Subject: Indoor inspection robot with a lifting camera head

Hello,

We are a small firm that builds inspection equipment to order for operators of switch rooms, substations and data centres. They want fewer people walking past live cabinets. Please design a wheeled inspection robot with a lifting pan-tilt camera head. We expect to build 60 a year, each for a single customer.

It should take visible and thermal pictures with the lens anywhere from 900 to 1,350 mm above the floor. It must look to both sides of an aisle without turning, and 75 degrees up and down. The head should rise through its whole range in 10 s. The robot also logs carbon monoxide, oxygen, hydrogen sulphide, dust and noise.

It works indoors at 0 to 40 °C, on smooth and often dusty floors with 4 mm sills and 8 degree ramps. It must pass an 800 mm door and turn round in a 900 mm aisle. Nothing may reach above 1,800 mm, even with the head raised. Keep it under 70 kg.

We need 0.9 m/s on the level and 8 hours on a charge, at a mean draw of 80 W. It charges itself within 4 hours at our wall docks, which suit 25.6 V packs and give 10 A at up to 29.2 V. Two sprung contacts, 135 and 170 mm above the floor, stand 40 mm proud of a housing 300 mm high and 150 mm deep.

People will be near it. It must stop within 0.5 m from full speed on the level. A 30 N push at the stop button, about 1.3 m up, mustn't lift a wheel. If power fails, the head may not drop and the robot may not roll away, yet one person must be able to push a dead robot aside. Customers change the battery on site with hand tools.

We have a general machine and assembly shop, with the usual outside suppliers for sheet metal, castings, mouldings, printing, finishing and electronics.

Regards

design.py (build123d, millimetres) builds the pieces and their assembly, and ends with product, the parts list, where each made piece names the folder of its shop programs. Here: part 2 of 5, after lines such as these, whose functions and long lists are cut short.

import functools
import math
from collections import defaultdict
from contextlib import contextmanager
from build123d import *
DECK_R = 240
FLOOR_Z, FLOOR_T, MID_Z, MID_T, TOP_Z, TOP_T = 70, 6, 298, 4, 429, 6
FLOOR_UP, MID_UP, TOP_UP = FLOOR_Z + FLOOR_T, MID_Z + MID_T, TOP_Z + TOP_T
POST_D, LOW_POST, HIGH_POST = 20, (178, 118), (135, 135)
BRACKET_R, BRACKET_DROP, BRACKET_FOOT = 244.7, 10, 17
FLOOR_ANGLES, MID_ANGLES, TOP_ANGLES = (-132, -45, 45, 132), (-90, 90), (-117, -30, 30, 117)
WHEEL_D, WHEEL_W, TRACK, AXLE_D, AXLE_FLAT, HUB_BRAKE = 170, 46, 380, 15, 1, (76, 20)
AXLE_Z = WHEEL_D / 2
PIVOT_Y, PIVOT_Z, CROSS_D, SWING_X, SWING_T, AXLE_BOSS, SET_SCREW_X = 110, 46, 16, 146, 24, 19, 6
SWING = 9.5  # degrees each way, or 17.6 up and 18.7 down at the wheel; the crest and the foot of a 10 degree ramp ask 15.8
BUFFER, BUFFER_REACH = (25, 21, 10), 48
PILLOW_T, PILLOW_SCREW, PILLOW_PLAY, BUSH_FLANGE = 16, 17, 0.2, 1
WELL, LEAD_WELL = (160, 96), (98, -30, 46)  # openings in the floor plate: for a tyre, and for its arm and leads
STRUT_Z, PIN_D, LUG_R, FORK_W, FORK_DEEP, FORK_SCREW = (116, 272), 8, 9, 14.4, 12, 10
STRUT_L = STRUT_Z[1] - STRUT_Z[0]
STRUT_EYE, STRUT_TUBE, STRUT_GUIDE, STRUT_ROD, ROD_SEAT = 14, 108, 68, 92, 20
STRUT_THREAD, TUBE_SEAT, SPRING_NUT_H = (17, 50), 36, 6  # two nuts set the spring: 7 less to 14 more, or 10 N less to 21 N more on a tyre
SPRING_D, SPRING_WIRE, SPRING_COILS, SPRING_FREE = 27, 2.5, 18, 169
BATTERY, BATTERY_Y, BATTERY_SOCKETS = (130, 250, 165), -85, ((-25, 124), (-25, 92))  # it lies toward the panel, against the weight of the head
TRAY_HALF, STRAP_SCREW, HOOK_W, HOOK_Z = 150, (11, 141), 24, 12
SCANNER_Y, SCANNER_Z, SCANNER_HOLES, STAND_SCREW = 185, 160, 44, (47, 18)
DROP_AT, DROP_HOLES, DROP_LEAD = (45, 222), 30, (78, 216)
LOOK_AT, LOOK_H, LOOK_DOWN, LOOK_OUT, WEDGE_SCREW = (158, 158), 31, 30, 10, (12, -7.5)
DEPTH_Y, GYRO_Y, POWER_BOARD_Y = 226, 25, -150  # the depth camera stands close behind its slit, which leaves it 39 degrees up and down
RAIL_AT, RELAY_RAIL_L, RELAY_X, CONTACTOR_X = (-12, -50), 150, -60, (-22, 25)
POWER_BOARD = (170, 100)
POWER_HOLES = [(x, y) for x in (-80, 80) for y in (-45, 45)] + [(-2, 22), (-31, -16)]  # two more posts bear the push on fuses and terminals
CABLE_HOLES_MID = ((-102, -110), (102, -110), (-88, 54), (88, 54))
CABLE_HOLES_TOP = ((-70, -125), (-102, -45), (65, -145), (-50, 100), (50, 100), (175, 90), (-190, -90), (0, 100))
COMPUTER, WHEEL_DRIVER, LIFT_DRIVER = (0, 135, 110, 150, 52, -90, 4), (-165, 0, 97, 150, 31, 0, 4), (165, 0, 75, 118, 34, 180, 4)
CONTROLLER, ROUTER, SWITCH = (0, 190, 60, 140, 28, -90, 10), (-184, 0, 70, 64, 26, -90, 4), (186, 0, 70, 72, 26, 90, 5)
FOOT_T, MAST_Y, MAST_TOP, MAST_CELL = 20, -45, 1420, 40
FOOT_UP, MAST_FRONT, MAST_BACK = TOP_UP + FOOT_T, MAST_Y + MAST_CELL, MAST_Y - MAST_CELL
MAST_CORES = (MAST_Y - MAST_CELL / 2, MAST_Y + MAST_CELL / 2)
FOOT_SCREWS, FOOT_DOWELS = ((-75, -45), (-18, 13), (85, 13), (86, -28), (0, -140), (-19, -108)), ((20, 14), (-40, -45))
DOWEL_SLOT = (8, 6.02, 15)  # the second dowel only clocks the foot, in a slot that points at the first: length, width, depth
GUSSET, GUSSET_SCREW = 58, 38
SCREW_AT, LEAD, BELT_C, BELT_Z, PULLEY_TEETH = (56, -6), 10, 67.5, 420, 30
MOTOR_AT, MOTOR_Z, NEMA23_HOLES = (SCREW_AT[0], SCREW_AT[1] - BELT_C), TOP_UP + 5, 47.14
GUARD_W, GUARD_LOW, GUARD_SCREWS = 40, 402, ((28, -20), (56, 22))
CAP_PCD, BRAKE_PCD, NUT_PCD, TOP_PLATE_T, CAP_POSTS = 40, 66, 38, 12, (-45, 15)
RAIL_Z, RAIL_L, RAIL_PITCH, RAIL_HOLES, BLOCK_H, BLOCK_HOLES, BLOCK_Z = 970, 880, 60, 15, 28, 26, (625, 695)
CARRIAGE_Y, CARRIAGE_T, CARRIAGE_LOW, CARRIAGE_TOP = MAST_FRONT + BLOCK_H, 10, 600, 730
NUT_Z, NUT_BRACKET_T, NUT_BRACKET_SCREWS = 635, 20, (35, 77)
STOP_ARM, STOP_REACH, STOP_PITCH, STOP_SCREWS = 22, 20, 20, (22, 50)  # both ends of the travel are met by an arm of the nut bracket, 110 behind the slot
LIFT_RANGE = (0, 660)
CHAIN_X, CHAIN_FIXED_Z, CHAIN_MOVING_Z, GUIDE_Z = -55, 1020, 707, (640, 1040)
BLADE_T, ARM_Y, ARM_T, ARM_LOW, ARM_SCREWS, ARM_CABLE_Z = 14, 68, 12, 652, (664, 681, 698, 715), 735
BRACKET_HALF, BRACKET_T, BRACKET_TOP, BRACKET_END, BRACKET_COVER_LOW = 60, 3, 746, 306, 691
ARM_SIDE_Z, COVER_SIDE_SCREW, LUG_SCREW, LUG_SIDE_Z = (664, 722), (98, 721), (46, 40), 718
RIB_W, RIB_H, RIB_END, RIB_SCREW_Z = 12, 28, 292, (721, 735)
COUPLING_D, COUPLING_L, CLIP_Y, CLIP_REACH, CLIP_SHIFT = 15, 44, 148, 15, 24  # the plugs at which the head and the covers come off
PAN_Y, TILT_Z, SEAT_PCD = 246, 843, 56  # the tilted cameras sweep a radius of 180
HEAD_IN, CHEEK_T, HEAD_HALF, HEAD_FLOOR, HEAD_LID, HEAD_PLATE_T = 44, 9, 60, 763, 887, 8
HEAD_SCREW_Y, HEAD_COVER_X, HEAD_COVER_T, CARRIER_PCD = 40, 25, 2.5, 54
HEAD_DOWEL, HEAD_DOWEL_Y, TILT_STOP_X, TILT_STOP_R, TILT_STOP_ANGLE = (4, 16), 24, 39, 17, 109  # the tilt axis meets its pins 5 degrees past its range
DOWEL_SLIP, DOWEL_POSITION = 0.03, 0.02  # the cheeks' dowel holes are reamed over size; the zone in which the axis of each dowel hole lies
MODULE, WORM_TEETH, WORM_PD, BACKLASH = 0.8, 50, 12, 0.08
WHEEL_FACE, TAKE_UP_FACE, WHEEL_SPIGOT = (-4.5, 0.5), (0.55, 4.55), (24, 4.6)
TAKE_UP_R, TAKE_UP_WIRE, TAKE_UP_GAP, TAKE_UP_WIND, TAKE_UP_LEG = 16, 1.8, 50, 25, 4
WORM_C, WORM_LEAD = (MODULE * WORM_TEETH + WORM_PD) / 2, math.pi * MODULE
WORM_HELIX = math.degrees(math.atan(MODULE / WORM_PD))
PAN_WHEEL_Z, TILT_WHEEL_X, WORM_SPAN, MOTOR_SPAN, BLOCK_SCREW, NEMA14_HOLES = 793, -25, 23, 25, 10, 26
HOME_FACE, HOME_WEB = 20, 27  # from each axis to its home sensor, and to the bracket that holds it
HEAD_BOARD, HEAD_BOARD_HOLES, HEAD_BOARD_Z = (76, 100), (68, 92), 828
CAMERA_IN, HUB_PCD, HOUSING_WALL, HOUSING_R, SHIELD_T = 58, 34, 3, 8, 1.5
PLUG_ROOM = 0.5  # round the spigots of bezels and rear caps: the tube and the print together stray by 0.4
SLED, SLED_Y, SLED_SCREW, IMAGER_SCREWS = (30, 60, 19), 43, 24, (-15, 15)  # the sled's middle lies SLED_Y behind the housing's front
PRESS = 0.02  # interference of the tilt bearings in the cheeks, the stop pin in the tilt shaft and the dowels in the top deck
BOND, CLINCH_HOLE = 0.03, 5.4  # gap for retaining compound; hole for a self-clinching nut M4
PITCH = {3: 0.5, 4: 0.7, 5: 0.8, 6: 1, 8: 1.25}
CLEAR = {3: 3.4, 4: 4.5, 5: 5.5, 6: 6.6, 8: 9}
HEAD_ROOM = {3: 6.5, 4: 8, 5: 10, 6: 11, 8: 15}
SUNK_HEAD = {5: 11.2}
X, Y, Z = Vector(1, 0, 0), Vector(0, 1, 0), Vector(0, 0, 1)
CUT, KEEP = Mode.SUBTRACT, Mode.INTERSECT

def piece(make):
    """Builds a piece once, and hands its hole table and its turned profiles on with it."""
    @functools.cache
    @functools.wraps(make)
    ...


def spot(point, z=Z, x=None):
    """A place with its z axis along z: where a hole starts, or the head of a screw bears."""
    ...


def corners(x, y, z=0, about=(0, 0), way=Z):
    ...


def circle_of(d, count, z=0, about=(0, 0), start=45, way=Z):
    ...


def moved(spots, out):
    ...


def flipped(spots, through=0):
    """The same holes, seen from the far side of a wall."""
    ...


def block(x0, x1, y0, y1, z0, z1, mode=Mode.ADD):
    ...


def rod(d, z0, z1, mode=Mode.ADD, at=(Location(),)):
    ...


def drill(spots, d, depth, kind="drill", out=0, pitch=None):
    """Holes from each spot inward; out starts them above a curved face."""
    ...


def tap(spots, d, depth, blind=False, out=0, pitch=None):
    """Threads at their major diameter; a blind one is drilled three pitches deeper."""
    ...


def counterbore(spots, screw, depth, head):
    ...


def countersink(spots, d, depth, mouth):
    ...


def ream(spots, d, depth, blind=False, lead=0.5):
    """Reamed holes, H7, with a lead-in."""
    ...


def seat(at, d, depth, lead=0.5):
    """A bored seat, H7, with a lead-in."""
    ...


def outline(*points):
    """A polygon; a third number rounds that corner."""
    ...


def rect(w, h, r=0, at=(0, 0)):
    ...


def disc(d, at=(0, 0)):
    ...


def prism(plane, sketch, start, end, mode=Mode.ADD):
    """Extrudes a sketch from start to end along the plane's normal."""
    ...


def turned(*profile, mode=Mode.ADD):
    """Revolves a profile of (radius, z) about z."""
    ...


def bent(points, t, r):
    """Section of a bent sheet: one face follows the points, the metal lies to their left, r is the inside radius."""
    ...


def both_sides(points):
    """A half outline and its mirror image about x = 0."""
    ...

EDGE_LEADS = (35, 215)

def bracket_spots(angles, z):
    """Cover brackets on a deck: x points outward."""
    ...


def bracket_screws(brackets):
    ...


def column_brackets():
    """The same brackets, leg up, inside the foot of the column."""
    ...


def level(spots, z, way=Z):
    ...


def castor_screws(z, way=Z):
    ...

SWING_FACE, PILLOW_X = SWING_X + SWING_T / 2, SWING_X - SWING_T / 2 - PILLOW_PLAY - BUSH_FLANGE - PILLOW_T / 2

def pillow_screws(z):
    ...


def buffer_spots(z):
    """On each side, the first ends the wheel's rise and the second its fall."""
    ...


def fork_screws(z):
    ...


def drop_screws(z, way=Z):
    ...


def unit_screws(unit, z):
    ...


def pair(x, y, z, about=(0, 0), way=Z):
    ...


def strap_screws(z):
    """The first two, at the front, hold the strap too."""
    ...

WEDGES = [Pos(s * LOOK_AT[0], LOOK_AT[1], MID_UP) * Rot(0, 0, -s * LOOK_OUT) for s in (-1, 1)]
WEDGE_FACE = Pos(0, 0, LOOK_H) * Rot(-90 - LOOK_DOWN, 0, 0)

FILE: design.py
WEDGE_FEET = pair(WEDGE_SCREW[0], 0, 0, (0, WEDGE_SCREW[1]), -Z)
RAIL_FEET = pair(RELAY_RAIL_L / 2 - 8, 0, 0)
GROMMET_HOLE, DRIVER_HOLE = 25, 14
# Where the covers' leads part: the foot of each coupling's clip, with x toward its loop, and the way in which the cover's plug comes off.
COVER_PLUGS = {"rear drum": (spot((-220, -CLIP_SHIFT, MID_Z), -Z, X), Y), "charge": (spot((220, -CLIP_SHIFT, MID_Z), -Z, -X), Y), "front drum": (spot((26, -200, MID_Z), -Z, Y), X),
               "shoulder": (spot((-100, 106, TOP_UP), Z, -X), Y), "column": (spot((0, MAST_BACK, 1156), -Y, -X), Z)}


def clip_feet(*names):
    return [COVER_PLUGS[name][0] for name in names]


@piece
def make_floor_plate():
    (x, y), (inner, behind, ahead) = WELL, LEAD_WELL
    wells = [outline((s * x, -y, 8), (s * 260, -y), (s * 260, y), (s * x, y, 8), (s * x, ahead, 4), (s * inner, ahead, 20), (s * inner, behind, 20), (s * x, behind, 4)) for s in (-1, 1)]
    notches = [Rot(0, 0, angle) * rect(12, 20, 5, (0, -DECK_R)) for angle in EDGE_LEADS]  # open to the rim, so an edge's lead comes away with its drum
    with BuildPart() as plate:
        prism(Plane.XY, disc(2 * DECK_R) - wells - notches - rect(100, 216, 20, (0, BATTERY_Y + 6)), FLOOR_Z, FLOOR_UP)
        drill(corners(*LOW_POST, FLOOR_UP), CLEAR[8], FLOOR_T)
        drill(pillow_screws(FLOOR_UP), CLEAR[6], FLOOR_T)
        drill(corners(*DROP_LEAD, FLOOR_UP), 10, FLOOR_T)
        tap(castor_screws(FLOOR_UP) + buffer_spots(FLOOR_UP), 6, FLOOR_T)
        tap(level(bracket_screws(bracket_spots(FLOOR_ANGLES, 0)), FLOOR_UP), 4, FLOOR_T)
        tap(strap_screws(FLOOR_UP) + corners(*STAND_SCREW, FLOOR_UP, (0, SCANNER_Y)), 5, FLOOR_T)
        tap(drop_screws(FLOOR_UP), 3, FLOOR_T)
    return plate.part


def power_board_screws(z):
    return [Pos(x, POWER_BOARD_Y + y, z) for x, y in POWER_HOLES]


@piece
def make_middle_deck():
    with BuildPart() as deck:
        prism(Plane.XY, disc(2 * DECK_R), MID_Z, MID_UP)
        drill(corners(*LOW_POST, MID_UP) + corners(*HIGH_POST, MID_UP), CLEAR[8], MID_T)
        countersink(fork_screws(MID_UP), CLEAR[5], MID_T, SUNK_HEAD[5] + 0.2)
        drill([Pos(x, y, MID_UP) for x, y in CABLE_HOLES_MID], GROMMET_HOLE, MID_T)
        drill(pair(22.5, 0, MID_UP, (0, DEPTH_Y)), CLEAR[4], MID_T)
        drill(level([wedge * foot for wedge in WEDGES for foot in WEDGE_FEET], MID_UP), CLEAR[3], MID_T)
        drill(strap_screws(MID_UP)[:2], DRIVER_HOLE, MID_T)
        tap(level(bracket_screws(bracket_spots(MID_ANGLES, 0)), MID_UP), 4, MID_T)
        tap([s for unit in (COMPUTER, WHEEL_DRIVER, LIFT_DRIVER) for s in unit_screws(unit, MID_UP)] + pair(34, 0, MID_UP, (0, GYRO_Y)) + [Pos(*RAIL_AT, MID_UP) * s for s in RAIL_FEET], 4, MID_T)
        tap(power_board_screws(MID_UP), 3, MID_T)
        tap(level(clip_feet("rear drum", "charge", "front drum"), MID_UP), 5, MID_T)
    return deck.part


def foot_spots(points, z, way=Z):
    return [spot((x, y, z), way) for x, y in points]


@piece
def make_top_deck():
    (x, y), m = SCREW_AT, MOTOR_AT[1]
    with BuildPart() as deck:
        prism(Plane.XY, disc(2 * DECK_R) - outline((x - 33, m - 35, 6), (x + 33, m - 35, 6), (x + 33, m + 35, 6), (x + 19, m + 35), (x + 19, y + 19, 12), (x - 19, y + 19, 12), (x - 19, m + 35), (x - 33, m + 35, 6)), TOP_Z, TOP_UP)
        drill(corners(*HIGH_POST, TOP_UP) + foot_spots(FOOT_SCREWS, TOP_UP), CLEAR[8], TOP_T)
        drill(foot_spots(CABLE_HOLES_TOP, TOP_UP), GROMMET_HOLE, TOP_T)
        drill(strap_screws(TOP_UP)[:2], DRIVER_HOLE, TOP_T)
        drill(foot_spots(FOOT_DOWELS, TOP_UP), 6 - PRESS, TOP_T, "ream")
        tap(level(bracket_screws(bracket_spots(TOP_ANGLES, 0) + column_brackets()), TOP_UP), 4, TOP_T)
        tap([s for unit in (CONTROLLER, ROUTER, SWITCH) for s in unit_screws(unit, TOP_UP)] + foot_spots(GUARD_SCREWS, TOP_UP), 4, TOP_T)
        tap(clip_feet("shoulder"), 5, TOP_T)
    return deck.part


def deck_post(length):
    with BuildPart() as post:
        turned((0, 0), (POST_D / 2 - 0.5, 0), (POST_D / 2, 0.5), (POST_D / 2, length - 0.5), (POST_D / 2 - 0.5, length), (0, length))
        tap([Pos(0, 0, length), spot((0, 0, 0), -Z)], 8, 20, blind=True)
    return post.part


@piece
def make_lower_post():
    return deck_post(MID_Z - FLOOR_UP)


@piece
def make_upper_post():
    return deck_post(TOP_Z - MID_UP)


@piece
def make_cover_bracket():
    with BuildPart() as bracket:
        prism(Plane.XZ, bent([(0, -BRACKET_DROP - 7), (0, 2), (-BRACKET_FOOT - 9, 2)], 2, 2), -9, 9)
        drill([Pos(-BRACKET_FOOT, 0, 2)], CLEAR[4], 2)
        drill([spot((0, 0, -BRACKET_DROP), X)], CLINCH_HOLE, 2)
    return bracket.part


@piece
def make_battery_tray():
    with BuildPart() as tray:
        prism(Plane.XZ, bent(both_sides([(-BATTERY[0] / 2 - 4.5, 30), (-BATTERY[0] / 2 - 4.5, 0)]), 2, 2), 12 - TRAY_HALF, TRAY_HALF - 12)
        prism(Plane.YZ, bent([(-TRAY_HALF, 0), (TRAY_HALF + 4, 0), (TRAY_HALF + 4, HOOK_Z + 14)], 2, 2), -22, 22)
        prism(Plane.XZ, rect(HOOK_W + 1, 3, at=(0, HOOK_Z + 2.5)), -TRAY_HALF - 5, -TRAY_HALF, CUT)  # the strap hooks under the slot's upper edge
        drill(corners(*STRAP_SCREW, 2), CLEAR[5], 2)
        tips = [Pos(0, -BATTERY_Y, 0) * s for s in castor_screws(2)]
        drill([s for s in tips if abs(s.position.X) < BATTERY[0] / 2 and abs(s.position.Y) < TRAY_HALF], 7, 2)  # room for the tips of the castors' screws
    return tray.part


PAD_T = 3
STRAP_H = BATTERY[2] + 0.8 * PAD_T  # its two pads are squeezed by a fifth


@piece
def make_battery_strap():
    leg = BATTERY[1] / 2 + 2
    with BuildPart() as strap:
        prism(Plane.YZ, bent([(-TRAY_HALF, 0), (-leg, 0), (-leg, STRAP_H), (leg, STRAP_H), (leg, HOOK_Z), (TRAY_HALF, HOOK_Z)], 2, 2), -20, 20)
        prism(Plane.XY, outline(*both_sides([(HOOK_W / 2, TRAY_HALF), (HOOK_W / 2, TRAY_HALF + 7), (HOOK_W / 2 - 3, TRAY_HALF + 12)])), HOOK_Z, HOOK_Z + 2)
        drill(pair(STRAP_SCREW[0], 0, 2, (0, -STRAP_SCREW[1])), CLEAR[5], 2)
    return strap.part


@piece
def make_sensor_wedge():
    """Holds a drop sensor at the slant at which it looks ahead."""
    on_face = lambda up, out: tuple((WEDGE_FACE * Pos(0, -up, out)).position)[1:]
    with BuildPart() as wedge:
        prism(Plane.YZ, outline((-15, 0), (0, 0), (0, 12), (on_face(-10, 0)[0], 20), on_face(-10, 0), on_face(8, 0), on_face(8, -12), (-15, LOOK_H)), -19, 19)
        drill(WEDGE_FEET + [WEDGE_FACE * s for s in pair(DROP_HOLES / 2, 0, 0)], 2.3, 11)
    return wedge.part


@piece
def make_scanner_leg():
    top = SCANNER_Z - FLOOR_UP
    with BuildPart() as leg:
        prism(Plane.XZ, bent([(-56, 0), (-33, 0), (-33, top - 2), (-12, top - 2)], 2, 2), -30, 30)
        drill(corners(*STAND_SCREW, 2)[:2], CLEAR[5], 2)
        drill(corners(SCANNER_HOLES / 2, SCANNER_HOLES / 2, top)[:2], CLEAR[3], 2)
    return leg.part


# ---------------------------------------------------------------- suspension; arms, forks and pillow blocks are drawn about x = 0
PIVOT_R = FLOOR_Z - BUFFER[2] - PIVOT_Z
CROSS_PIN, BUSH_D = (6, 2 * PIVOT_R), CROSS_D + 2
STRUT_CLIP = SWING_T / 2 + 0.1


def along_x(y, z, x=SWING_T / 2):
    return spot((x, y, z), X)


def set_screw_spots(z):
    return pair(SET_SCREW_X, 0, z, way=-Z)


@piece
def make_swing_arm():
    """Its back slopes away to both sides of the pivot, so that it meets each buffer flat."""
    lean, low, tip, knee, half = math.radians(SWING), PIVOT_Z - PIVOT_R, PIVOT_Y + BUFFER_REACH + 13, 42, SWING_T / 2
    back = lambda y: PIVOT_Z + PIVOT_R / math.cos(lean) - abs(y - PIVOT_Y) * math.tan(lean)
    lug = [(AXLE_BOSS, AXLE_Z + 11, 8), (LUG_R, STRUT_Z[0] - 8, 8), (LUG_R, STRUT_Z[0] + LUG_R, LUG_R - 0.5)]
    with BuildPart() as arm:
        prism(Plane.YZ, outline((-AXLE_BOSS, AXLE_Z - AXLE_BOSS, 6), (12, AXLE_Z - AXLE_BOSS, 8), (knee - 10, low, 14), (PIVOT_Y + PIVOT_R, low, 40), (tip, low + 8, 3), (tip, back(tip), 2),
                                (PIVOT_Y, back(PIVOT_Y), PIVOT_R), (knee, back(knee), 8), *lug, *[(-y, z, r) for y, z, r in lug[::-1]]), -half, half)
        block(-FORK_W / 2, FORK_W / 2, -AXLE_BOSS, AXLE_BOSS, STRUT_Z[0] - FORK_DEEP, STRUT_Z[0] + 20, CUT)
        tap(set_screw_spots(AXLE_Z - AXLE_BOSS), 6, AXLE_BOSS - 5)
        drill([spot((0, PIVOT_Y, low), -Z)], *CROSS_PIN, "ream")
        for (y, z), d in (((PIVOT_Y, PIVOT_Z), CROSS_D), ((0, AXLE_Z), AXLE_D), ((0, STRUT_Z[0]), PIN_D)):
            ream([along_x(y, z)], d, SWING_T)
    return arm.part


@piece
def make_cross_shaft():
    # It twists by 16 N m when one tyre bears the load of both: 36 MPa at the pins.
    r = CROSS_D / 2 - 0.02
    with BuildPart() as shaft:
        turned((0, -SWING_FACE), (r - 1, -SWING_FACE), (r, 1 - SWING_FACE), (r, SWING_FACE - 1), (r - 1, SWING_FACE), (0, SWING_FACE))
        drill([spot((CROSS_D / 2, 0, s * SWING_X), X) for s in (-1, 1)], CROSS_PIN[0], CROSS_D, "ream")
    return shaft.part


@piece
def make_pillow_block():
    half, wall = PILLOW_SCREW + 7, PIVOT_R - 4
    with BuildPart() as pillow:
        prism(Plane.YZ, outline(*both_sides([(half, FLOOR_Z), (half, PIVOT_Z, 4), (wall, PIVOT_Z - PIVOT_R, 6)])), -PILLOW_T / 2, PILLOW_T / 2)
        ream([along_x(0, PIVOT_Z, PILLOW_T / 2)], BUSH_D, PILLOW_T)
        tap(pair(0, PILLOW_SCREW, FLOOR_Z), 6, 17, blind=True)
    return pillow.part


@piece
def make_strut_fork():
    """Hangs under the middle deck, for the head of a strut."""
    half, floor = FORK_SCREW + 7, STRUT_Z[1] + FORK_DEEP
    with BuildPart() as fork:
        prism(Plane.YZ, outline(*both_sides([(half, MID_Z), (half, floor, 4), (LUG_R, STRUT_Z[1] - LUG_R, LUG_R - 0.5)])), -SWING_T / 2, SWING_T / 2)
        block(-FORK_W / 2, FORK_W / 2, -half, half, STRUT_Z[1] - 20, floor, CUT)
        ream([along_x(0, STRUT_Z[1])], PIN_D, SWING_T)
        tap(pair(0, FORK_SCREW, MID_Z), 5, MID_Z - floor)
    return fork.part


@piece
def make_strut_pin():
    r, clip, end = PIN_D / 2 - 0.02, STRUT_CLIP, STRUT_CLIP + 3
    half = [(r, clip), (3, clip), (3, clip + 0.8), (r, clip + 0.8), (r, end - 0.6), (r - 0.6, end), (0, end)]  # groove for DIN 6799 - 6
    with BuildPart() as pin:
        turned(*[(x, -z) for x, z in half[::-1]], *half)
    return pin.part


def strut_eye(neck):
    r = STRUT_EYE / 2
    return [(0, -8), (r - 1, -8), (r, -7), (r, neck)]


@piece
def make_strut_tube():
    """The spring's two nuts run on its thread M20 x 1."""
    (low, top), core = STRUT_THREAD, 9.25
    with BuildPart() as tube:
        turned(*strut_eye(low), (core, low), (10, low + 0.75), (10, top - 0.75), (core, top), (core, STRUT_TUBE - 1), (core - 1, STRUT_TUBE), (0, STRUT_TUBE))
        ream([Pos(0, 0, STRUT_TUBE)], 10, STRUT_GUIDE)
        drill([spot((0, -STRUT_EYE / 2, 0), -Y)], PIN_D, STRUT_EYE, "ream")
    return tube.part


@piece
def make_strut_rod():
    collar, spigot = SPRING_D / 2, SPRING_D / 2 - SPRING_WIRE - 0.5
    with BuildPart() as plunger:
        turned(*strut_eye(ROD_SEAT - 3), (collar, ROD_SEAT - 3), (collar, ROD_SEAT), (spigot, ROD_SEAT), (spigot, ROD_SEAT + 5), (4.97, ROD_SEAT + 5), (4.97, STRUT_ROD - 1), (4.2, STRUT_ROD), (0, STRUT_ROD))
        drill([spot((0, -STRUT_EYE / 2, 0), -Y)], PIN_D, STRUT_EYE, "ream")
    return plunger.part


SPRING_FITTED = STRUT_L - TUBE_SEAT - ROD_SEAT


@piece
def make_wheel_spring():
    # 1.5 N/mm, 104 N as fitted: with the wheel's own weight each tyre bears 142 N; the coils are drawn as a sleeve
    with BuildPart() as spring:
        prism(Plane.XY, disc(SPRING_D) - disc(SPRING_D - 2 * SPRING_WIRE), 0, SPRING_FITTED)
    return spring.part


# ================================================================ lift
SLOT_LIP = 4.5


def mast_section():
    """T-slot profile 40 x 80, slot 8: its outline and its hollows."""
    half = MAST_CELL / 2
    notch = [(-4.1, 0), (-4.1, SLOT_LIP), (-10, SLOT_LIP), (-10, 6.5), (-4.5, 12.2), (4.5, 12.2), (10, 6.5), (10, SLOT_LIP), (4.1, SLOT_LIP), (4.1, 0)]
    rim = [(-half + 2, -MAST_CELL), *[(u, v - MAST_CELL) for u, v in notch], (half - 2, -MAST_CELL), (half, 2 - MAST_CELL), *[(half - v, c + u) for c in (-half, half) for u, v in notch], (half, MAST_CELL - 2)]
    square = lambda x, y, a, b: [(x - a, y - b), (x + a, y - b), (x + a, y + b), (x - a, y + b)]
    cores = [[(3.4 * math.cos(k * math.pi / 12), c + 3.4 * math.sin(k * math.pi / 12)) for k in range(24)] for c in (-half, half)]
    middle = [(17.5, -7.5), (17.5, 7.5), (11.5, 7.5), (5.5, 13), (-5.5, 13), (-11.5, 7.5), (-17.5, 7.5), (-17.5, -7.5), (-11.5, -7.5), (-5.5, -13), (5.5, -13), (11.5, -7.5)]
    return rim + [(-x, -y) for x, y in rim], [*cores, middle, *[square(i * 15, j * 35, 2.5, 2.5) for i in (-1, 1) for j in (-1, 1)]]


@piece
def make_mast():
    rim, hollows = mast_section()
    with BuildPart() as mast:
        prism(Plane.XY, outline(*rim) - [outline(*h) for h in hollows], 0, MAST_TOP - FOOT_UP)
        drill(pair(0, MAST_CELL / 2, MAST_TOP - FOOT_UP) + pair(0, MAST_CELL / 2, 0, way=-Z), 8, 24, "tap", pitch=PITCH[8])
    return mast.part


def gusset_spots():
    """x runs away from the mast."""
    return [spot((-MAST_CELL / 2, y, FOOT_UP), Z, -X) for y in MAST_CORES] + [spot((0, MAST_BACK, FOOT_UP), Z, -Y)]


def motor_screws(z, way=Z):
    return corners(NEMA23_HOLES / 2, NEMA23_HOLES / 2, z, MOTOR_AT, way)


@piece
def make_mast_foot():
    with BuildPart() as foot:
        prism(Plane.XY, outline((-85, -88, 6), (-30, -88, 8), (-30, -150, 6), (24, -150, 6), (24, -114, 8), (96, -114, 6), (96, 25, 6), (-30, 25, 6), (-30, -4, 8), (-85, -4, 6)), TOP_UP, FOOT_UP)
        prism(Plane.XY, rect(62, 66, 6, MOTOR_AT), MOTOR_Z, FOOT_UP, CUT)
        with BuildSketch(Plane.XY.offset(TOP_UP)):  # slots to tension the belt; NEMA 23 flange
            with Locations(MOTOR_AT):
                SlotCenterToCenter(8, 38.3, rotation=90)
                with GridLocations(NEMA23_HOLES, NEMA23_HOLES, 2, 2):
                    SlotCenterToCenter(8, CLEAR[5], rotation=90)
        extrude(amount=FOOT_T, mode=CUT)
        drill([Pos(*SCREW_AT, FOOT_UP)], 24, FOOT_T)
        seat(Pos(*SCREW_AT, FOOT_UP), 28, 16)
        tap(circle_of(CAP_PCD, 4, FOOT_UP, SCREW_AT), 4, 10, blind=True)
        tap(level([g * Pos(GUSSET_SCREW, 0, 0) for g in gusset_spots()], FOOT_UP), 6, FOOT_T)
        tap(foot_spots(FOOT_SCREWS, FOOT_UP), 8, FOOT_T)
        drill(foot_spots(FOOT_DOWELS[:1], FOOT_UP), 6, FOOT_T, "ream")
        first, second = [Vector(*at, TOP_UP) for at in FOOT_DOWELS]
        with BuildSketch(Plane(second, x_dir=first - second, z_dir=Z)):
            SlotOverall(*DOWEL_SLOT[:2])
        extrude(amount=DOWEL_SLOT[2], mode=CUT)
        chamfer(foot.edges(Select.LAST).group_by(Axis.Z)[0], 0.5)
        counterbore([spot((0, y, TOP_UP), -Z) for y in MAST_CORES], 8, FOOT_T, 9)
    return foot.part


@piece
def make_gusset():
    t, start, reach = 3, 10, 14
    with BuildPart() as gusset:
        prism(Plane.XZ, outline((start, start), (GUSSET, start), (GUSSET, start + 4), (start + 4, GUSSET), (start, GUSSET)), reach, reach + t)
        wing = bent([(-reach - t, start), (-reach - t, 0), (reach, 0)], t, t)
        prism(Plane.YZ, wing, start + 6, GUSSET)
        prism(Plane((0, 0, 0), x_dir=Y, z_dir=-Z), wing, -GUSSET, -start - 6)
        drill([Pos(GUSSET_SCREW, 0, t), spot((t, 0, GUSSET_SCREW), X)], CLEAR[6], t)
    return gusset.part


@piece
def make_bearing_cap():
    with BuildPart() as cap:
        prism(Plane.XY, disc(CAP_PCD + 12) - disc(24), 0, 3)
        drill(circle_of(CAP_PCD, 4, 3), CLEAR[4], 3)
    return cap.part


@piece
def make_bearing_sleeve():
    with BuildPart() as sleeve:
        turned((6.1, 0), (8, 0), (8, 4), (6.1, 4))
    return sleeve.part


@piece
def make_motor_nut_plate():
    with BuildPart() as plate:
        prism(Plane.XY, rect(62, 62, 7) - disc(40), -5, 0)
        tap(corners(NEMA23_HOLES / 2, NEMA23_HOLES / 2), 5, 5)
    return plate.part


@piece
def make_belt_guard():
    plan = lambda wall: rect(GUARD_W - 2 * wall, GUARD_W + BELT_C - 2 * wall, GUARD_W / 2 - wall - 1, (SCREW_AT[0], SCREW_AT[1] - BELT_C / 2))
    with BuildPart() as guard:
        prism(Plane.XY, plan(0), GUARD_LOW, TOP_Z)
        rod(12, -SENSOR_GRIP, -3, at=[SCREW_SENSOR])
        for ear, size in zip(GUARD_SCREWS, ((20, 12), (12, 20))):
            prism(Plane.XY, rect(*size, 3, ear), TOP_Z - 3, TOP_Z)
        prism(Plane.XY, plan(2), GUARD_LOW + 2, TOP_Z, CUT)
        drill(foot_spots(GUARD_SCREWS, TOP_Z), CLEAR[4], 3)
        drill(flipped([SCREW_SENSOR], SENSOR_GRIP), 5.1, SENSOR_GRIP - 1.5)
    return guard.part


@piece
def make_top_plate():
    top, (x, y), half = MAST_TOP + TOP_PLATE_T, SCREW_AT, MAST_CELL / 2
    with BuildPart() as plate:
        prism(Plane.XY, outline((-half, MAST_BACK, 4), (half, MAST_BACK, 4), (x + 40, y - 24, 20), (x + 40, y + 40, 30), (-half, y + 40, 6)), MAST_TOP, top)
        seat(Pos(x, y, top), 26, TOP_PLATE_T)  # the 6000 bearing floats in it, as mast and screw grow unequally
        drill([Pos(0, c, top) for c in MAST_CORES], CLEAR[8], TOP_PLATE_T)
        tap(circle_of(BRAKE_PCD, 3, top, SCREW_AT, 90) + [Pos(0, c, top) for c in CAP_POSTS], 4, TOP_PLATE_T)
    return plate.part


CARRIAGE_FACE = CARRIAGE_Y + CARRIAGE_T


def across(points, y, way=Y):
    return [spot((x, y, z), way) for x, z in points]


BLOCK_SCREWS = [(i * BLOCK_HOLES / 2, z + j * BLOCK_HOLES / 2) for z in BLOCK_Z for i in (-1, 1) for j in (-1, 1)]
NUT_SCREWS = [(x, NUT_Z + NUT_BRACKET_T / 2) for x in NUT_BRACKET_SCREWS]
CHAIN_SCREW = 11


@piece
def make_carriage():
    with BuildPart() as carriage:
        prism(Plane.XZ, outline((-54, CARRIAGE_LOW, 4), (54, CARRIAGE_LOW, 4), (85, NUT_Z - 4, 8), (85, NUT_Z + 26, 8), (54, CARRIAGE_TOP - 20, 8), (54, CARRIAGE_TOP, 4), (-74, CARRIAGE_TOP, 4), (-74, CARRIAGE_TOP - 28, 8), (-54, CARRIAGE_TOP - 50, 8)), -CARRIAGE_FACE, -CARRIAGE_Y)
        counterbore(across(BLOCK_SCREWS, CARRIAGE_FACE), 4, CARRIAGE_T, 4.5)
        counterbore(across(NUT_SCREWS, CARRIAGE_FACE), 5, CARRIAGE_T, 5.5)
        tap(across([(0, z) for z in ARM_SCREWS], CARRIAGE_FACE), 6, CARRIAGE_T)
        tap(across([(CHAIN_X + s * CHAIN_SCREW, CHAIN_MOVING_Z) for s in (-1, 1)], CARRIAGE_FACE), 4, CARRIAGE_T)
    return carriage.part


@piece
def make_nut_bracket():
    (x, y), top = SCREW_AT, NUT_Z + NUT_BRACKET_T
    arm, end = x - 28 + STOP_ARM, MAST_CORES[0] - STOP_PITCH / 2 - 6
    with BuildPart() as bracket:
        prism(Plane.XY, outline((x - 28, end, 3), (arm, end, 3), (arm, y - 26, 8), (x + 28, y - 26, 12), (x + 28, CARRIAGE_Y), (x - 28, CARRIAGE_Y)), NUT_Z, top)
        seat(spot((x, y, NUT_Z), -Z), 28, NUT_BRACKET_T)
        tap(circle_of(NUT_PCD, 4, NUT_Z, SCREW_AT, way=-Z), 5, NUT_BRACKET_T)
        tap(across(NUT_SCREWS, CARRIAGE_Y), 5, 10, blind=True)
    return bracket.part


STOP_PAD, STOP_SENSOR = [Pos(STOP_REACH, s * STOP_PITCH / 2, 0) for s in (-1, 1)]
STOP_FEET = [spot((3, 0, -z), X) for z in STOP_SCREWS]


def end_stop_spots():
    """x runs away from the mast, z toward the nut bracket; the flange's face is at z = 0."""
    low, top = NUT_Z + LIFT_RANGE[0] - PAD_T, NUT_Z + NUT_BRACKET_T + LIFT_RANGE[1] + PAD_T
    return [spot((MAST_CELL / 2, MAST_CORES[0], z), way, X) for z, way in ((low, Z), (top, -Z))]


@piece
def make_end_stop():
    half = STOP_PITCH / 2 + 8
    with BuildPart() as stop:
        prism(Plane.XZ, bent([(STOP_REACH + 10, 0), (0, 0), (0, -STOP_SCREWS[1] - 10)], 3, 3), -half, half)
        drill(STOP_FEET, CLEAR[6], 3)
        tap([STOP_SENSOR], 8, 3, pitch=1)
    return stop.part


GUIDE_Y, GUIDE_SCREWS = MAST_CORES[0] - 12, (GUIDE_Z[0] + 30, GUIDE_Z[1] - 70)

GUIDE_NUTS = across([(CHAIN_X + s * CHAIN_SCREW, CHAIN_FIXED_Z) for s in (-1, 1)], GUIDE_Y - 2, -Y)


@piece
def make_chain_guide():
    """The fixed run of the energy chain lies against it."""
    face = -MAST_CELL / 2
    with BuildPart() as guide:
        prism(Plane.XY, bent([(CHAIN_X - 19, GUIDE_Y - 2), (face, GUIDE_Y - 2), (face, MAST_CORES[0] + 12)], 2, 2), *GUIDE_Z)
        drill([spot((face - 2, MAST_CORES[0], z), -X) for z in GUIDE_SCREWS], CLEAR[6], 2)
        drill(GUIDE_NUTS, CLINCH_HOLE, 2)
    return guide.part


# ================================================================ arm and head bracket
ARM_FACE, ARM_HALF, ARM_TOP = ARM_Y + ARM_T, BRACKET_HALF - BRACKET_T, BRACKET_TOP - BRACKET_T
RIB_X, RIB_LOW = SEAT_PCD / 2 / math.sqrt(2), ARM_TOP - RIB_H


def arm_side_screws(half):
    return [spot((s * half, ARM_Y + ARM_T / 2, z), s * X) for s in (-1, 1) for z in ARM_SIDE_Z]


CLIP_SCREWS = pair(RIB_X, 0, RIB_LOW, (0, CLIP_Y), -Z)
LUG_TOP_SCREWS, LUG_SIDE_SCREW = pair(0, LUG_SCREW[1], ARM_TOP, (LUG_SCREW[0], 0)), spot((ARM_HALF - 2.8, 0, LUG_SIDE_Z), X)
LUGS = [Pos(0, PAN_Y, 0) * Rot(0, 0, turn) for turn in (0, 180)]


def rib_screws(y):
    return across([(s * RIB_X, z) for s in (-1, 1) for z in RIB_SCREW_Z], y, -Y)


def cover_side_screws(half):
    return [spot((s * half, *COVER_SIDE_SCREW), s * X) for s in (-1, 1)]


@piece
def make_arm_blade():
    """Passes between the two brushes of the slot."""
    low, top = ARM_SCREWS[0] - 8, ARM_SCREWS[-1] + 8
    with BuildPart() as blade:
        prism(Plane.XZ, rect(BLADE_T, top - low, 4, (0, (low + top) / 2)), -ARM_Y, -CARRIAGE_FACE)
        drill(across([(0, z) for z in ARM_SCREWS], ARM_Y), CLEAR[6], ARM_Y - CARRIAGE_FACE)
    return blade.part


@piece
def make_arm_plate():
    with BuildPart() as plate:
        notch = [(6.5, ARM_TOP, 1), (6.5, ARM_CABLE_Z - 4, 3.5)]  # the head's leads are laid in from above
        prism(Plane.XZ, outline(*both_sides([(ARM_HALF, ARM_LOW, 2), (ARM_HALF, ARM_TOP, 4), *notch])), -ARM_FACE, -ARM_Y)
        counterbore(across([(0, z) for z in ARM_SCREWS], ARM_FACE), 6, ARM_T, 6)
        counterbore(rib_screws(ARM_Y), 5, ARM_T, 5.5)
        tap(arm_side_screws(ARM_HALF), 5, 12, blind=True)
    return plate.part


@piece
def make_arm_rib():
    """Two of them carry the pan post from the arm plate."""
    with BuildPart() as rib:
        prism(Plane.YZ, outline((ARM_FACE, RIB_LOW), (RIB_END, RIB_LOW, 2), (RIB_END, ARM_TOP, 2), (ARM_FACE, ARM_TOP)), RIB_X - RIB_W / 2, RIB_X + RIB_W / 2)
        drill(pair(0, RIB_X, ARM_TOP, (RIB_X, PAN_Y)), CLEAR[6], RIB_H)
        tap(rib_screws(ARM_FACE)[2:], 5, 12, blind=True)
        tap(CLIP_SCREWS[1:], 5, 10, blind=True)
    return rib.part


def bracket_plan(inset=0):
    half = ARM_HALF - inset
    return outline((-half, ARM_FACE + 0.5), (half, ARM_FACE + 0.5), (half, BRACKET_END - inset, 22 - inset), (-half, BRACKET_END - inset, 22 - inset))


@piece
def make_head_bracket():
    gusset_end = 172
    with BuildPart() as bracket:
        prism(Plane.XZ, bent(both_sides([(BRACKET_HALF, ARM_LOW - 2), (BRACKET_HALF, BRACKET_TOP)]), BRACKET_T, BRACKET_T), -gusset_end, -ARM_Y)
        prism(Plane.YZ, outline((ARM_Y + 22, ARM_LOW - 2), (gusset_end, ARM_LOW - 2), (gusset_end, BRACKET_TOP - 18)), -70, 70, CUT)
        half = BRACKET_HALF - 2 * BRACKET_T
        prism(Plane.XY, outline(*both_sides([(half - 3, gusset_end), (half - 3, gusset_end + 4), (ARM_HALF, gusset_end + 12), (ARM_HALF, BRACKET_END, 22)])), ARM_TOP, BRACKET_TOP)
        drill([Pos(0, PAN_Y, BRACKET_TOP)], 25, BRACKET_T)
        drill(circle_of(SEAT_PCD, 4, BRACKET_TOP, (0, PAN_Y)), CLEAR[6], BRACKET_T)
        drill(cover_side_screws(BRACKET_HALF) + corners(*LUG_SCREW, BRACKET_TOP, (0, PAN_Y)), CLEAR[4], BRACKET_T)
        drill(arm_side_screws(BRACKET_HALF), CLEAR[5], BRACKET_T)
    return bracket.part


@piece
def make_cover_lug():
    """Hangs under the head bracket, and takes a side screw of its cover."""
    (x, y), face = LUG_SCREW, LUG_SIDE_SCREW.position.X
    with BuildPart() as lug:
        prism(Plane.XZ, bent([(face, LUG_SIDE_Z - 7), (face, ARM_TOP), (x - 14, ARM_TOP)], 3, 3), -10, 10)
        half = [(x - 14, y - 8), (x - 5, y + 5, 2), (x + 5, y + 5, 3), (x + 5, y - 8), (x - 2, 10)]
        prism(Plane.XY, outline(*half, *[(u, -v, *r) for u, v, *r in half[::-1]]), ARM_TOP - 3, ARM_TOP)
        tap([*LUG_TOP_SCREWS, LUG_SIDE_SCREW], 4, 3)
    return lug.part


@piece
def make_bracket_cover():
    def tub(inset, top):
        with BuildPart() as body:
            prism(Plane.XY, bracket_plan(inset), BRACKET_COVER_LOW + inset, top)
            fillet(body.edges().group_by(Axis.Z)[0].sort_by(Axis.Y)[1:], 14 - inset)
        return body.part
    with BuildPart() as cover:
        add(tub(0.2, ARM_TOP) - tub(2.7, ARM_TOP + 1))
        for side in (-1, 1):
            block(side * (ARM_HALF - 4), side * ARM_HALF, ARM_FACE, 172, ARM_TOP - 4, ARM_TOP, CUT)  # room for the bracket's bends
        drill([lug * LUG_SIDE_SCREW * Pos(0, 0, 2.6) for lug in LUGS], CLEAR[4], 2.6)
        rod(11, -9, -1, at=cover_side_screws(ARM_HALF))
        drill(cover_side_screws(ARM_HALF - 0.2), 5, 8)
    return cover.part


# ================================================================ pan-tilt head, drawn about the pan axis
PAN_BEARING_Z, PAN_SEAL_T, WORM_BASE = HEAD_FLOOR, 4, HEAD_IN - WORM_C
HEAD_TOP, HEAD_OUT, POST_TOP = HEAD_LID + HEAD_PLATE_T, HEAD_IN + CHEEK_T, PAN_WHEEL_Z + 11.5
WHEEL_HUB, WHEEL_SCREW, FLAT_R = 16, 9, 9.2
SHAFT_END, HUB_SCREW_X = 76, 71


@piece
def make_pan_post():
    flange = BRACKET_TOP + 10
    with BuildPart() as post:
        turned((6.25, BRACKET_TOP - 2.5), (12, BRACKET_TOP - 2.5), (12.4, BRACKET_TOP - 2), (12.4, BRACKET_TOP), (38, BRACKET_TOP), (38, flange - 2), (36, flange), (12, flange), (12, PAN_BEARING_Z - 0.6), (11.4, PAN_BEARING_Z),
               (10, PAN_BEARING_Z), (10, POST_TOP - 0.7), (9.3, POST_TOP), (6.25, POST_TOP))
        block(-11, -FLAT_R, -6, 6, PAN_WHEEL_Z - WHEEL_SCREW - 3, PAN_WHEEL_Z - WHEEL_SCREW + 3, CUT)  # flat for the wheel's screw
        tap(circle_of(SEAT_PCD, 4, flange), 6, 10)
    return post.part


@piece
def make_seal_carrier():
    with BuildPart() as carrier:
        prism(Plane.XY, disc(CARRIER_PCD + 10), 0, PAN_SEAL_T)
        drill([Pos(0, 0, PAN_SEAL_T)], 30, PAN_SEAL_T, "bore")
        drill(circle_of(CARRIER_PCD, 4, PAN_SEAL_T, start=0), CLEAR[3], PAN_SEAL_T)
    return carrier.part


def edge_screws(z, half):
    return [spot((i * half, j * HEAD_SCREW_Y, z), i * X) for i in (-1, 1) for j in (-1, 1)]


def edge_dowels(z, half):
    """They set the worms' centre distances, and line up the two tilt bearings."""
    return [spot((i * half, j * HEAD_DOWEL_Y, z), i * X) for i in (-1, 1) for j in (-1, 1)]


def head_cover_screws(z, half):
    return [spot((i * HEAD_COVER_X, j * half, z), j * Y) for j in (-1, 1) for i in (-1, 1)]


FLOOR_MID, LID_MID = HEAD_FLOOR + HEAD_PLATE_T / 2, HEAD_LID + HEAD_PLATE_T / 2


@piece
def make_head_floor():
    with BuildPart() as floor:
        prism(Plane.XY, rect(2 * HEAD_IN, 2 * HEAD_HALF), HEAD_FLOOR, HEAD_FLOOR + HEAD_PLATE_T)
        rod(40, HEAD_FLOOR, HEAD_FLOOR + 16)
        drill([spot((0, 0, HEAD_FLOOR), -Z)], 29, 16, "pocket")
        seat(spot((0, 0, HEAD_FLOOR), -Z), 32, 14)  # two 6804 bearings
        tap(circle_of(CARRIER_PCD, 4, HEAD_FLOOR, start=0, way=-Z), 3, HEAD_PLATE_T)
        tap(edge_screws(FLOOR_MID, HEAD_IN), 4, 9, blind=True)
        ream(edge_dowels(FLOOR_MID, HEAD_IN), HEAD_DOWEL[0], 8.5, blind=True)
        tap(head_cover_screws(FLOOR_MID, HEAD_HALF), 3, 7, blind=True)
    return floor.part


@piece
def make_head_lid():
    with BuildPart() as lid:
        prism(Plane.XY, rect(2 * HEAD_IN, 2 * HEAD_HALF), HEAD_LID, HEAD_TOP)
        counterbore(pair(0, BLOCK_SCREW, HEAD_TOP, (TILT_WHEEL_X, 0)), 4, HEAD_PLATE_T, 4.5)
        tap(edge_screws(LID_MID, HEAD_IN), 4, 9, blind=True)
        ream(edge_dowels(LID_MID, HEAD_IN), HEAD_DOWEL[0], 8.5, blind=True)
        tap(head_cover_screws(LID_MID, HEAD_HALF), 3, 7, blind=True)
    return lid.part


def cheek_block_screws(x):
    return [spot((x, s * BLOCK_SCREW, PAN_WHEEL_Z), math.copysign(1, x) * X) for s in (-1, 1)]


CHEEK_DOWELS = edge_dowels(FLOOR_MID, HEAD_OUT)[2:] + edge_dowels(LID_MID, HEAD_OUT)[2:]
TILT_STOPS = [Pos(0, 0, TILT_Z) * Rot(s * TILT_STOP_ANGLE, 0, 0) * spot((HEAD_IN, -TILT_STOP_R, 0), -X) for s in (-1, 1)]


@piece
def make_cheek():
    low, top = HEAD_FLOOR - PAN_SEAL_T, HEAD_TOP + 2
    with BuildPart() as cheek:
        prism(Plane.YZ, rect(2 * (HEAD_HALF + 4), top - low, 6, (0, (low + top) / 2)), HEAD_IN, HEAD_OUT)
        drill([spot((HEAD_IN, 0, TILT_Z), -X)], 22, CHEEK_T, "bore")  # lip seal 15 x 22 x 4
        seat(spot((HEAD_IN, 0, TILT_Z), -X), 24 - PRESS, 5)  # 6802 bearing
        counterbore(edge_screws(FLOOR_MID, HEAD_OUT)[2:] + edge_screws(LID_MID, HEAD_OUT)[2:] + cheek_block_screws(HEAD_OUT), 4, CHEEK_T, 4.5)
        ream(CHEEK_DOWELS, HEAD_DOWEL[0] + DOWEL_SLIP, CHEEK_T)
        ream(TILT_STOPS, HEAD_DOWEL[0], 6.5, blind=True)
    return cheek.part


def board_screws(y):
    return [spot((i * HEAD_BOARD_HOLES[0] / 2, y, HEAD_BOARD_Z + j * HEAD_BOARD_HOLES[1] / 2), -Y) for i in (-1, 1) for j in (-1, 1)]


def head_cover(board):
    with BuildPart() as cover:
        prism(Plane.XZ, rect(2 * HEAD_IN - 0.4, HEAD_TOP - HEAD_FLOOR + 2, 2, (0, (HEAD_TOP + HEAD_FLOOR) / 2)), -HEAD_HALF - HEAD_COVER_T, -HEAD_HALF)
        drill([s for z in (FLOOR_MID, LID_MID) for s in head_cover_screws(z, HEAD_HALF + HEAD_COVER_T)[2:]], CLEAR[3], HEAD_COVER_T)
        if board:
            drill(board_screws(HEAD_HALF), CLEAR[3], HEAD_COVER_T)
    return cover.part


@piece
def make_head_front():
    return head_cover(True)


@piece
def make_head_back():
    return head_cover(False)


def small_motor_screws():
    return corners(NEMA14_HOLES / 2, NEMA14_HOLES / 2, 5 - MOTOR_SPAN)


@piece
def make_worm_block():
    """The worm runs along z; the wheel comes from -x."""
    inner, flange, half = WORM_SPAN - 5, 5 - MOTOR_SPAN, NEMA14[0] / 2
    with BuildPart() as carrier:
        prism(Plane.XZ, outline((-half, -MOTOR_SPAN), (WORM_BASE, -MOTOR_SPAN), (WORM_BASE, WORM_SPAN), (-9, WORM_SPAN), (-9, inner - 1), (8.4, inner - 1), (8.4, flange), (-half, flange)), -half, half)
        motor = spot((0, 0, -MOTOR_SPAN), -Z)
        drill([motor], 15, 5)
        drill([motor], 22, 2.2, "counterbore")  # NEMA 14 pilot
        drill(flipped(small_motor_screws(), 5), CLEAR[3], 5)
        drill(level(small_motor_screws()[2:], WORM_SPAN), HEAD_ROOM[3], WORM_SPAN - flange, "counterbore")
        drill([Pos(0, 0, WORM_SPAN)], 11, 6)
        seat(Pos(0, 0, WORM_SPAN), 13 + BOND, 5)  # the 624 bearing takes the worm's thrust
        tap([spot((WORM_BASE, 0, s * BLOCK_SCREW), X) for s in (-1, 1)], 4, WORM_BASE - 8.4)
    return carrier.part


WORM_TIP, WORM_ROOT, WORM_THREAD = WORM_PD / 2 + MODULE, WORM_PD / 2 - 1.25 * MODULE, 8
WORM_GAP = WORM_LEAD / 2 - 2.5 * MODULE * math.tan(math.radians(20))  # width of the groove's floor
WORM_SCREW_Z = -14


@piece
def make_worm():
    """One start, right hand; a tooth faces -x at z = 0."""
    flare, start = (WORM_TIP + 0.3 - WORM_ROOT) * math.tan(math.radians(20)), -5 * WORM_LEAD
    groove = Plane.XZ * outline((WORM_ROOT, start - WORM_GAP / 2), (WORM_TIP + 0.3, start - WORM_GAP / 2 - flare), (WORM_TIP + 0.3, start + WORM_GAP / 2 + flare), (WORM_ROOT, start + WORM_GAP / 2))
    turn = Solid.sweep(groove.face(), Edge.make_helix(WORM_LEAD, WORM_LEAD, WORM_ROOT, (0, 0, start)), is_frenet=True)
    neck, journal = WORM_ROOT - 0.1, 1.98
    with BuildPart() as worm:
        turned((0, -18), (neck - 0.3, -18), (neck, -17.7), (neck, -WORM_THREAD), (WORM_TIP, 1.9 - WORM_THREAD), (WORM_TIP, WORM_THREAD - 1.9), (neck, WORM_THREAD), (3.2, WORM_THREAD + 1.7), (3.2, WORM_SPAN - 5), (journal, WORM_SPAN - 5),
               (journal, WORM_SPAN - 0.4), (1.6, WORM_SPAN), (0, WORM_SPAN))
        for k in range(1, 9):
            add(Pos(0, 0, k * WORM_LEAD) * turn, mode=CUT)
        drill([spot((0, 0, -18), -Z)], 5, 16, "ream")
        tap([spot((-neck, 0, WORM_SCREW_Z), -X)], 3, 3.5)
    return worm.part


def wheel_teeth(face, slack):
    """Involute teeth at the worm's lead angle, turned by slack toward one flank of the worm."""
    pitch_r = MODULE * WORM_TEETH / 2
    base, root, tip = pitch_r * math.cos(math.radians(20)), pitch_r - 1.25 * MODULE, pitch_r + MODULE
    involute = lambda r: math.tan(math.acos(base / r)) - math.acos(base / r)
    half = lambda r: (WORM_LEAD / 2 - BACKLASH) / (2 * pitch_r) + involute(pitch_r) - involute(r)
    def teeth(z):
        edges, twist, step = [], (z * math.tan(math.radians(WORM_HELIX)) + slack) / pitch_r, 2 * math.pi / WORM_TEETH
        point = lambda r, turn: Vector(r * math.cos(turn + twist), r * math.sin(turn + twist), z)
        for k in range(WORM_TEETH):
            rise, fall = [[point(r, (k + 0.5) * step + s * half(r)) for r in (root, pitch_r, tip)] for s in (-1, 1)]
            edges += [Edge.make_three_point_arc(*rise), Edge.make_line(rise[2], fall[2]), Edge.make_three_point_arc(*fall[::-1]), Edge.make_line(fall[0], point(root, (k + 1.5) * step - half(root)))]
        return Wire(edges)
    return Solid.make_loft([teeth(z) for z in face], ruled=True)


TAKE_UP_Z, TAKE_UP_RECESS, TAKE_UP_BEND = WHEEL_FACE[1] + 1.1, 2.2, 2


def take_up_holes(side, top, depth):
    """One against whose far side the spring's leg pulls, and one for the pin that holds the spring wound until the worm is in mesh."""
    d = 2.5
    drill([Rot(0, 0, side * TAKE_UP_GAP / 2) * Pos(TAKE_UP_R, side * (d / 2 - TAKE_UP_BEND - TAKE_UP_WIRE / 2), top)], d, depth)
    drill([Pos(TAKE_UP_R + 0.5, 0, top)], 1.5, depth)


@piece
def make_worm_wheel():
    """The hub lies below, the spigot for the take-up wheel above."""
    (low, top), (d, end) = WHEEL_FACE, WHEEL_SPIGOT
    with BuildPart() as wheel:
        add(wheel_teeth(WHEEL_FACE, BACKLASH / 4))
        turned((0, -WHEEL_HUB), (11.9, -WHEEL_HUB), (11.9, 1 - WHEEL_HUB), (14, 1 - WHEEL_HUB), (14, low), (0, low))
        turned((0, top), (d / 2 - 0.02, top), (d / 2 - 0.02, end - 0.4), (d / 2 - 0.4, end), (0, end))
        rod(20, -WHEEL_HUB, end, CUT)
        take_up_holes(-1, top, top - low)
        tap([spot((-14, 0, -WHEEL_SCREW), -X)], 4, 5.5)
    return wheel.part


@piece
def make_take_up_wheel():
    low, top = TAKE_UP_FACE
    with BuildPart() as wheel:
        add(wheel_teeth(TAKE_UP_FACE, BACKLASH / 4 - BACKLASH))  # turned on by the whole backlash, a little into the flank that it presses
        bore, recess = WHEEL_SPIGOT[0] / 2 + 0.01, TAKE_UP_R + 1.5
        turned((0, low), (recess, low), (recess, low + TAKE_UP_RECESS), (bore, low + TAKE_UP_RECESS), (bore, top), (0, top), mode=CUT)
        take_up_holes(1, top, top - low - TAKE_UP_RECESS)
    return wheel.part


def take_up_leg(side):
    """From the ring's end, a bend and a straight: down into the worm wheel, or up into the take-up wheel."""
    end, r, s = Rot(0, 0, side * TAKE_UP_GAP / 2), TAKE_UP_BEND, math.sqrt(0.5)
    return [(end * Pos(TAKE_UP_R, -side * along, side * rise)).position for along, rise in ((0, 0), (r * s, r - r * s), (r, r), (r, TAKE_UP_LEG))]


@piece
def make_take_up_spring():
    first, last = take_up_leg(-1)[::-1], take_up_leg(1)
    with BuildPart() as spring:
        with BuildLine():
            Line(*first[:2])
            ThreePointArc(*first[1:])
            ThreePointArc(first[-1], (-TAKE_UP_R, 0, 0), last[0])
            ThreePointArc(*last[:3])
            Line(*last[2:])
        with BuildSketch(Plane(first[0])):
            Circle(TAKE_UP_WIRE / 2)
        sweep()
    return spring.part


SHAFT_R, SHAFT_SHOULDER = 11, TILT_WHEEL_X + WHEEL_HUB
SHAFT_CABLE_HOLE, SHAFT_PIN = spot((-SHAFT_R, 0, 14), -X), spot((-SHAFT_R, 0, TILT_STOP_X), -X)
SHAFT_FLATS = ((TILT_WHEEL_X + WHEEL_SCREW, FLAT_R), (-HUB_SCREW_X, 6.8), (HUB_SCREW_X, 6.8))
SHAFT_THREAD = (2 - HEAD_IN, TILT_WHEEL_X - WHEEL_SPIGOT[1] + 1)  # M20 x 1


@piece
def make_tilt_shaft():
    """Hollow, for the leads of both cameras; z is the tilt axis, and the flats face -x."""
    end = lambda s: [(r, s * z) for r, z in ((8.9, HEAD_IN - 1), (8.9, HEAD_IN - 0.1), (7.5, HEAD_IN - 0.1), (7.5, SHAFT_END - 0.7), (6.8, SHAFT_END), (5, SHAFT_END))]
    with BuildPart() as shaft:
        turned(*end(-1)[::-1], (10, SHAFT_THREAD[0]), (10, SHAFT_SHOULDER), (SHAFT_R, SHAFT_SHOULDER), (SHAFT_R, HEAD_IN - 1), *end(1))
        for z, r in SHAFT_FLATS:
            block(-SHAFT_R, -r, -8, 8, z - 3, z + 3, CUT)
        drill([SHAFT_CABLE_HOLE], 10, SHAFT_R - 1)
        drill([SHAFT_PIN], HEAD_DOWEL[0] - PRESS, SHAFT_R - 4, "ream")
    return shaft.part


HOME_AT = ((0, PAN_WHEEL_Z - WHEEL_SCREW), (TILT_WHEEL_X + WHEEL_SCREW, TILT_Z))


@piece
def make_sensor_block():
    """Each home sensor finds the steel head of the screw in its wheel's hub, 1 away, when the cameras look straight ahead."""
    (pan_x, pan_z), (tilt_x, tilt_z) = HOME_AT
    low, top, root = pan_z - 7, PAN_WHEEL_Z + 12, 16 - HEAD_IN
    with BuildPart() as carrier:
        prism(Plane.XY, bent([(-HEAD_IN, BLOCK_SCREW + 7), (-HEAD_IN, -HOME_WEB - 3), (root, -HOME_WEB - 3)], 3, 3), low, top)
        prism(Plane.XZ, outline((root, low), (pan_x + 6, low, 3), (pan_x + 6, pan_z + 6), (tilt_x + 6, tilt_z + 6, 3), (tilt_x - 6, tilt_z + 6, 3), (root, top)), HOME_WEB, HOME_WEB + 3)
        tap(cheek_block_screws(-HEAD_IN), 4, 3)
        tap(across(HOME_AT, -HOME_WEB - 3, -Y), 5, 3, pitch=0.5)
    return carrier.part


# ---------------------------------------------------------------- cameras, drawn about the crossing of pan and tilt axis
HUB_SEAT = CAMERA_IN + HOUSING_WALL


@piece
def make_camera_hub():
    """z is the tilt axis."""
    with BuildPart() as hub:
        turned((7.5, HEAD_OUT + 1), (10.5, HEAD_OUT + 1), (10.95, HEAD_OUT + 1.5), (10.95, HUB_SEAT), (22, HUB_SEAT), (22, HUB_SEAT + 5), (13, HUB_SEAT + 5), (13, SHAFT_END - 0.5), (12.5, SHAFT_END), (7.5, SHAFT_END))
        tap(circle_of(HUB_PCD, 4, HUB_SEAT + 5), 3, 5)
        tap([spot((-13, 0, HUB_SCREW_X), -X)], 5, 7)
    return hub.part


def middle(camera):
    return camera[0] * (CAMERA_IN + camera[1] / 2)


def hub_spot(camera):
    """The hub's set screw faces the open rear of the housing."""
    return spot((0, 0, 0), camera[0] * X, Y)


def hub_screws(camera):
    return [hub_spot(camera) * s for s in circle_of(HUB_PCD, 4, CAMERA_IN, way=-Z)]


def plug_screws(camera, front):
    return [spot((middle(camera) + s * (camera[1] / 2 - 16), camera[3] - 7 if front else camera[2] + 7, -camera[1] / 2), -Z) for s in (-1, 1)]


def shield_screws(camera, lift=0):
    return [Pos(middle(camera), y, camera[1] / 2 + lift) for y in (camera[2] + 25, camera[3] - 25)]


def tube(camera, inset=0):
    return rect(camera[1] - 2 * inset, camera[1] - 2 * inset, max(HOUSING_R - inset, 2), (middle(camera), 0))


def sled_spot(camera):
    return Pos(middle(camera), camera[3] - SLED_Y, HOUSING_WALL - camera[1] / 2)


def sled_screws(z):
    return pair(0, SLED_SCREW, z, way=-Z)


def imager_screws(z):
    return [spot((0, y, z), -Z) for y in IMAGER_SCREWS]


@piece
def make_camera_sled():
    """Holds an imager rigid on the floor of its housing, and leads its heat there."""
    w, length, h = SLED
    with BuildPart() as sled:
        prism(Plane.XY, rect(w, length, 3), 0, h)
        counterbore(imager_screws(0), 3, h, h - 7)
        tap(sled_screws(0), 4, 10, blind=True)
    return sled.part


@piece
def make_housing(camera):
    with BuildPart() as housing:
        prism(Plane.XZ, tube(camera) - tube(camera, HOUSING_WALL), -camera[3], -camera[2])
        drill([spot((camera[0] * CAMERA_IN, 0, 0), -camera[0] * X)], 22, HOUSING_WALL)
        drill(hub_screws(camera), CLEAR[3], HOUSING_WALL)
        drill(plug_screws(camera, True) + plug_screws(camera, False), 3.2, HOUSING_WALL)
        drill([sled_spot(camera) * s for s in sled_screws(-HOUSING_WALL)], CLEAR[4], HOUSING_WALL)
        tap(shield_screws(camera), 3, HOUSING_WALL)
    return housing.part


def plug(camera, front):
    """The spigot by which a bezel or a rear cap sits in its housing."""
    end, way = (camera[3], -1) if front else (camera[2], 1)
    prism(Plane.XZ, tube(camera, HOUSING_WALL + PLUG_ROOM) - tube(camera, HOUSING_WALL + 2.5), *sorted((-end, -end - way * 12)))
    for s in plug_screws(camera, front):
        block(s.position.X - 4, s.position.X + 4, end, end + way * 12, s.position.Z + HOUSING_WALL + 1, s.position.Z + 14)
    drill(moved(plug_screws(camera, front), -HOUSING_WALL), 2.3, 11)


BEZEL_T = 6


@piece
def make_bezel(camera):
    x, front = middle(camera), camera[3]
    with BuildPart() as bezel:
        prism(Plane.XZ, tube(camera), -front - BEZEL_T, -front)
        chamfer(bezel.edges().group_by(Axis.Y)[-1], 1.5)
        plug(camera, True)
        face = [spot((x, front + BEZEL_T, 0), Y)]
        drill(face, camera[5] - 6, BEZEL_T)
        drill(face, camera[5] + 0.3, 3.5)
    return bezel.part


@piece
def make_rear_cap(camera):
    rear, depth, inset = camera[2], 24, camera[1] / 4
    rows = lambda wall: [Plane.XZ.offset(-y) * rect(camera[1] - 2 * i, camera[1] - 2 * i, HOUSING_R - min(wall, 5), (middle(camera), 0)) for y, i in ((rear, wall), (rear - 7, wall), (rear - depth + wall / 2, inset + wall * 0.4))]
    with BuildPart() as cap:
        loft(rows(0), ruled=True)
        loft(rows(HOUSING_WALL + 2.5), ruled=True, mode=CUT)
        plug(camera, False)
    return cap.part


@piece
def make_sun_shield(camera):
    side, size = camera[:2]
    inner, outer, top = CAMERA_IN - 2, CAMERA_IN + size + 2, size / 2
    line = [(side * inner, 24), (side * inner, top), (side * outer, top), (side * outer, 5)]
    with BuildPart() as shield:
        prism(Plane.XZ, bent(line[::side], SHIELD_T, HOUSING_R + 2), -camera[4], -camera[2] + 2)
        drill(shield_screws(camera, SHIELD_T), CLEAR[3], SHIELD_T)
    return shield.part


# ---------------------------------------------------------------- circuit boards, bare
LIGHT_BOARD = [(-72, -8), (72, -8), (72, 22), (30, 66), (-30, 66), (-72, 22)]


def bare_board(shape, holes):
    with BuildPart() as board:
        prism(Plane.XY, shape, 0, 1.6)
        drill(holes, 3.2, 1.6)
    return board.part


@piece
def make_power_board():
    return bare_board(rect(*POWER_BOARD), foot_spots(POWER_HOLES, 1.6))


@piece
def make_head_board():
    return bare_board(rect(*HEAD_BOARD), corners(HEAD_BOARD_HOLES[0] / 2, HEAD_BOARD_HOLES[1] / 2, 1.6))
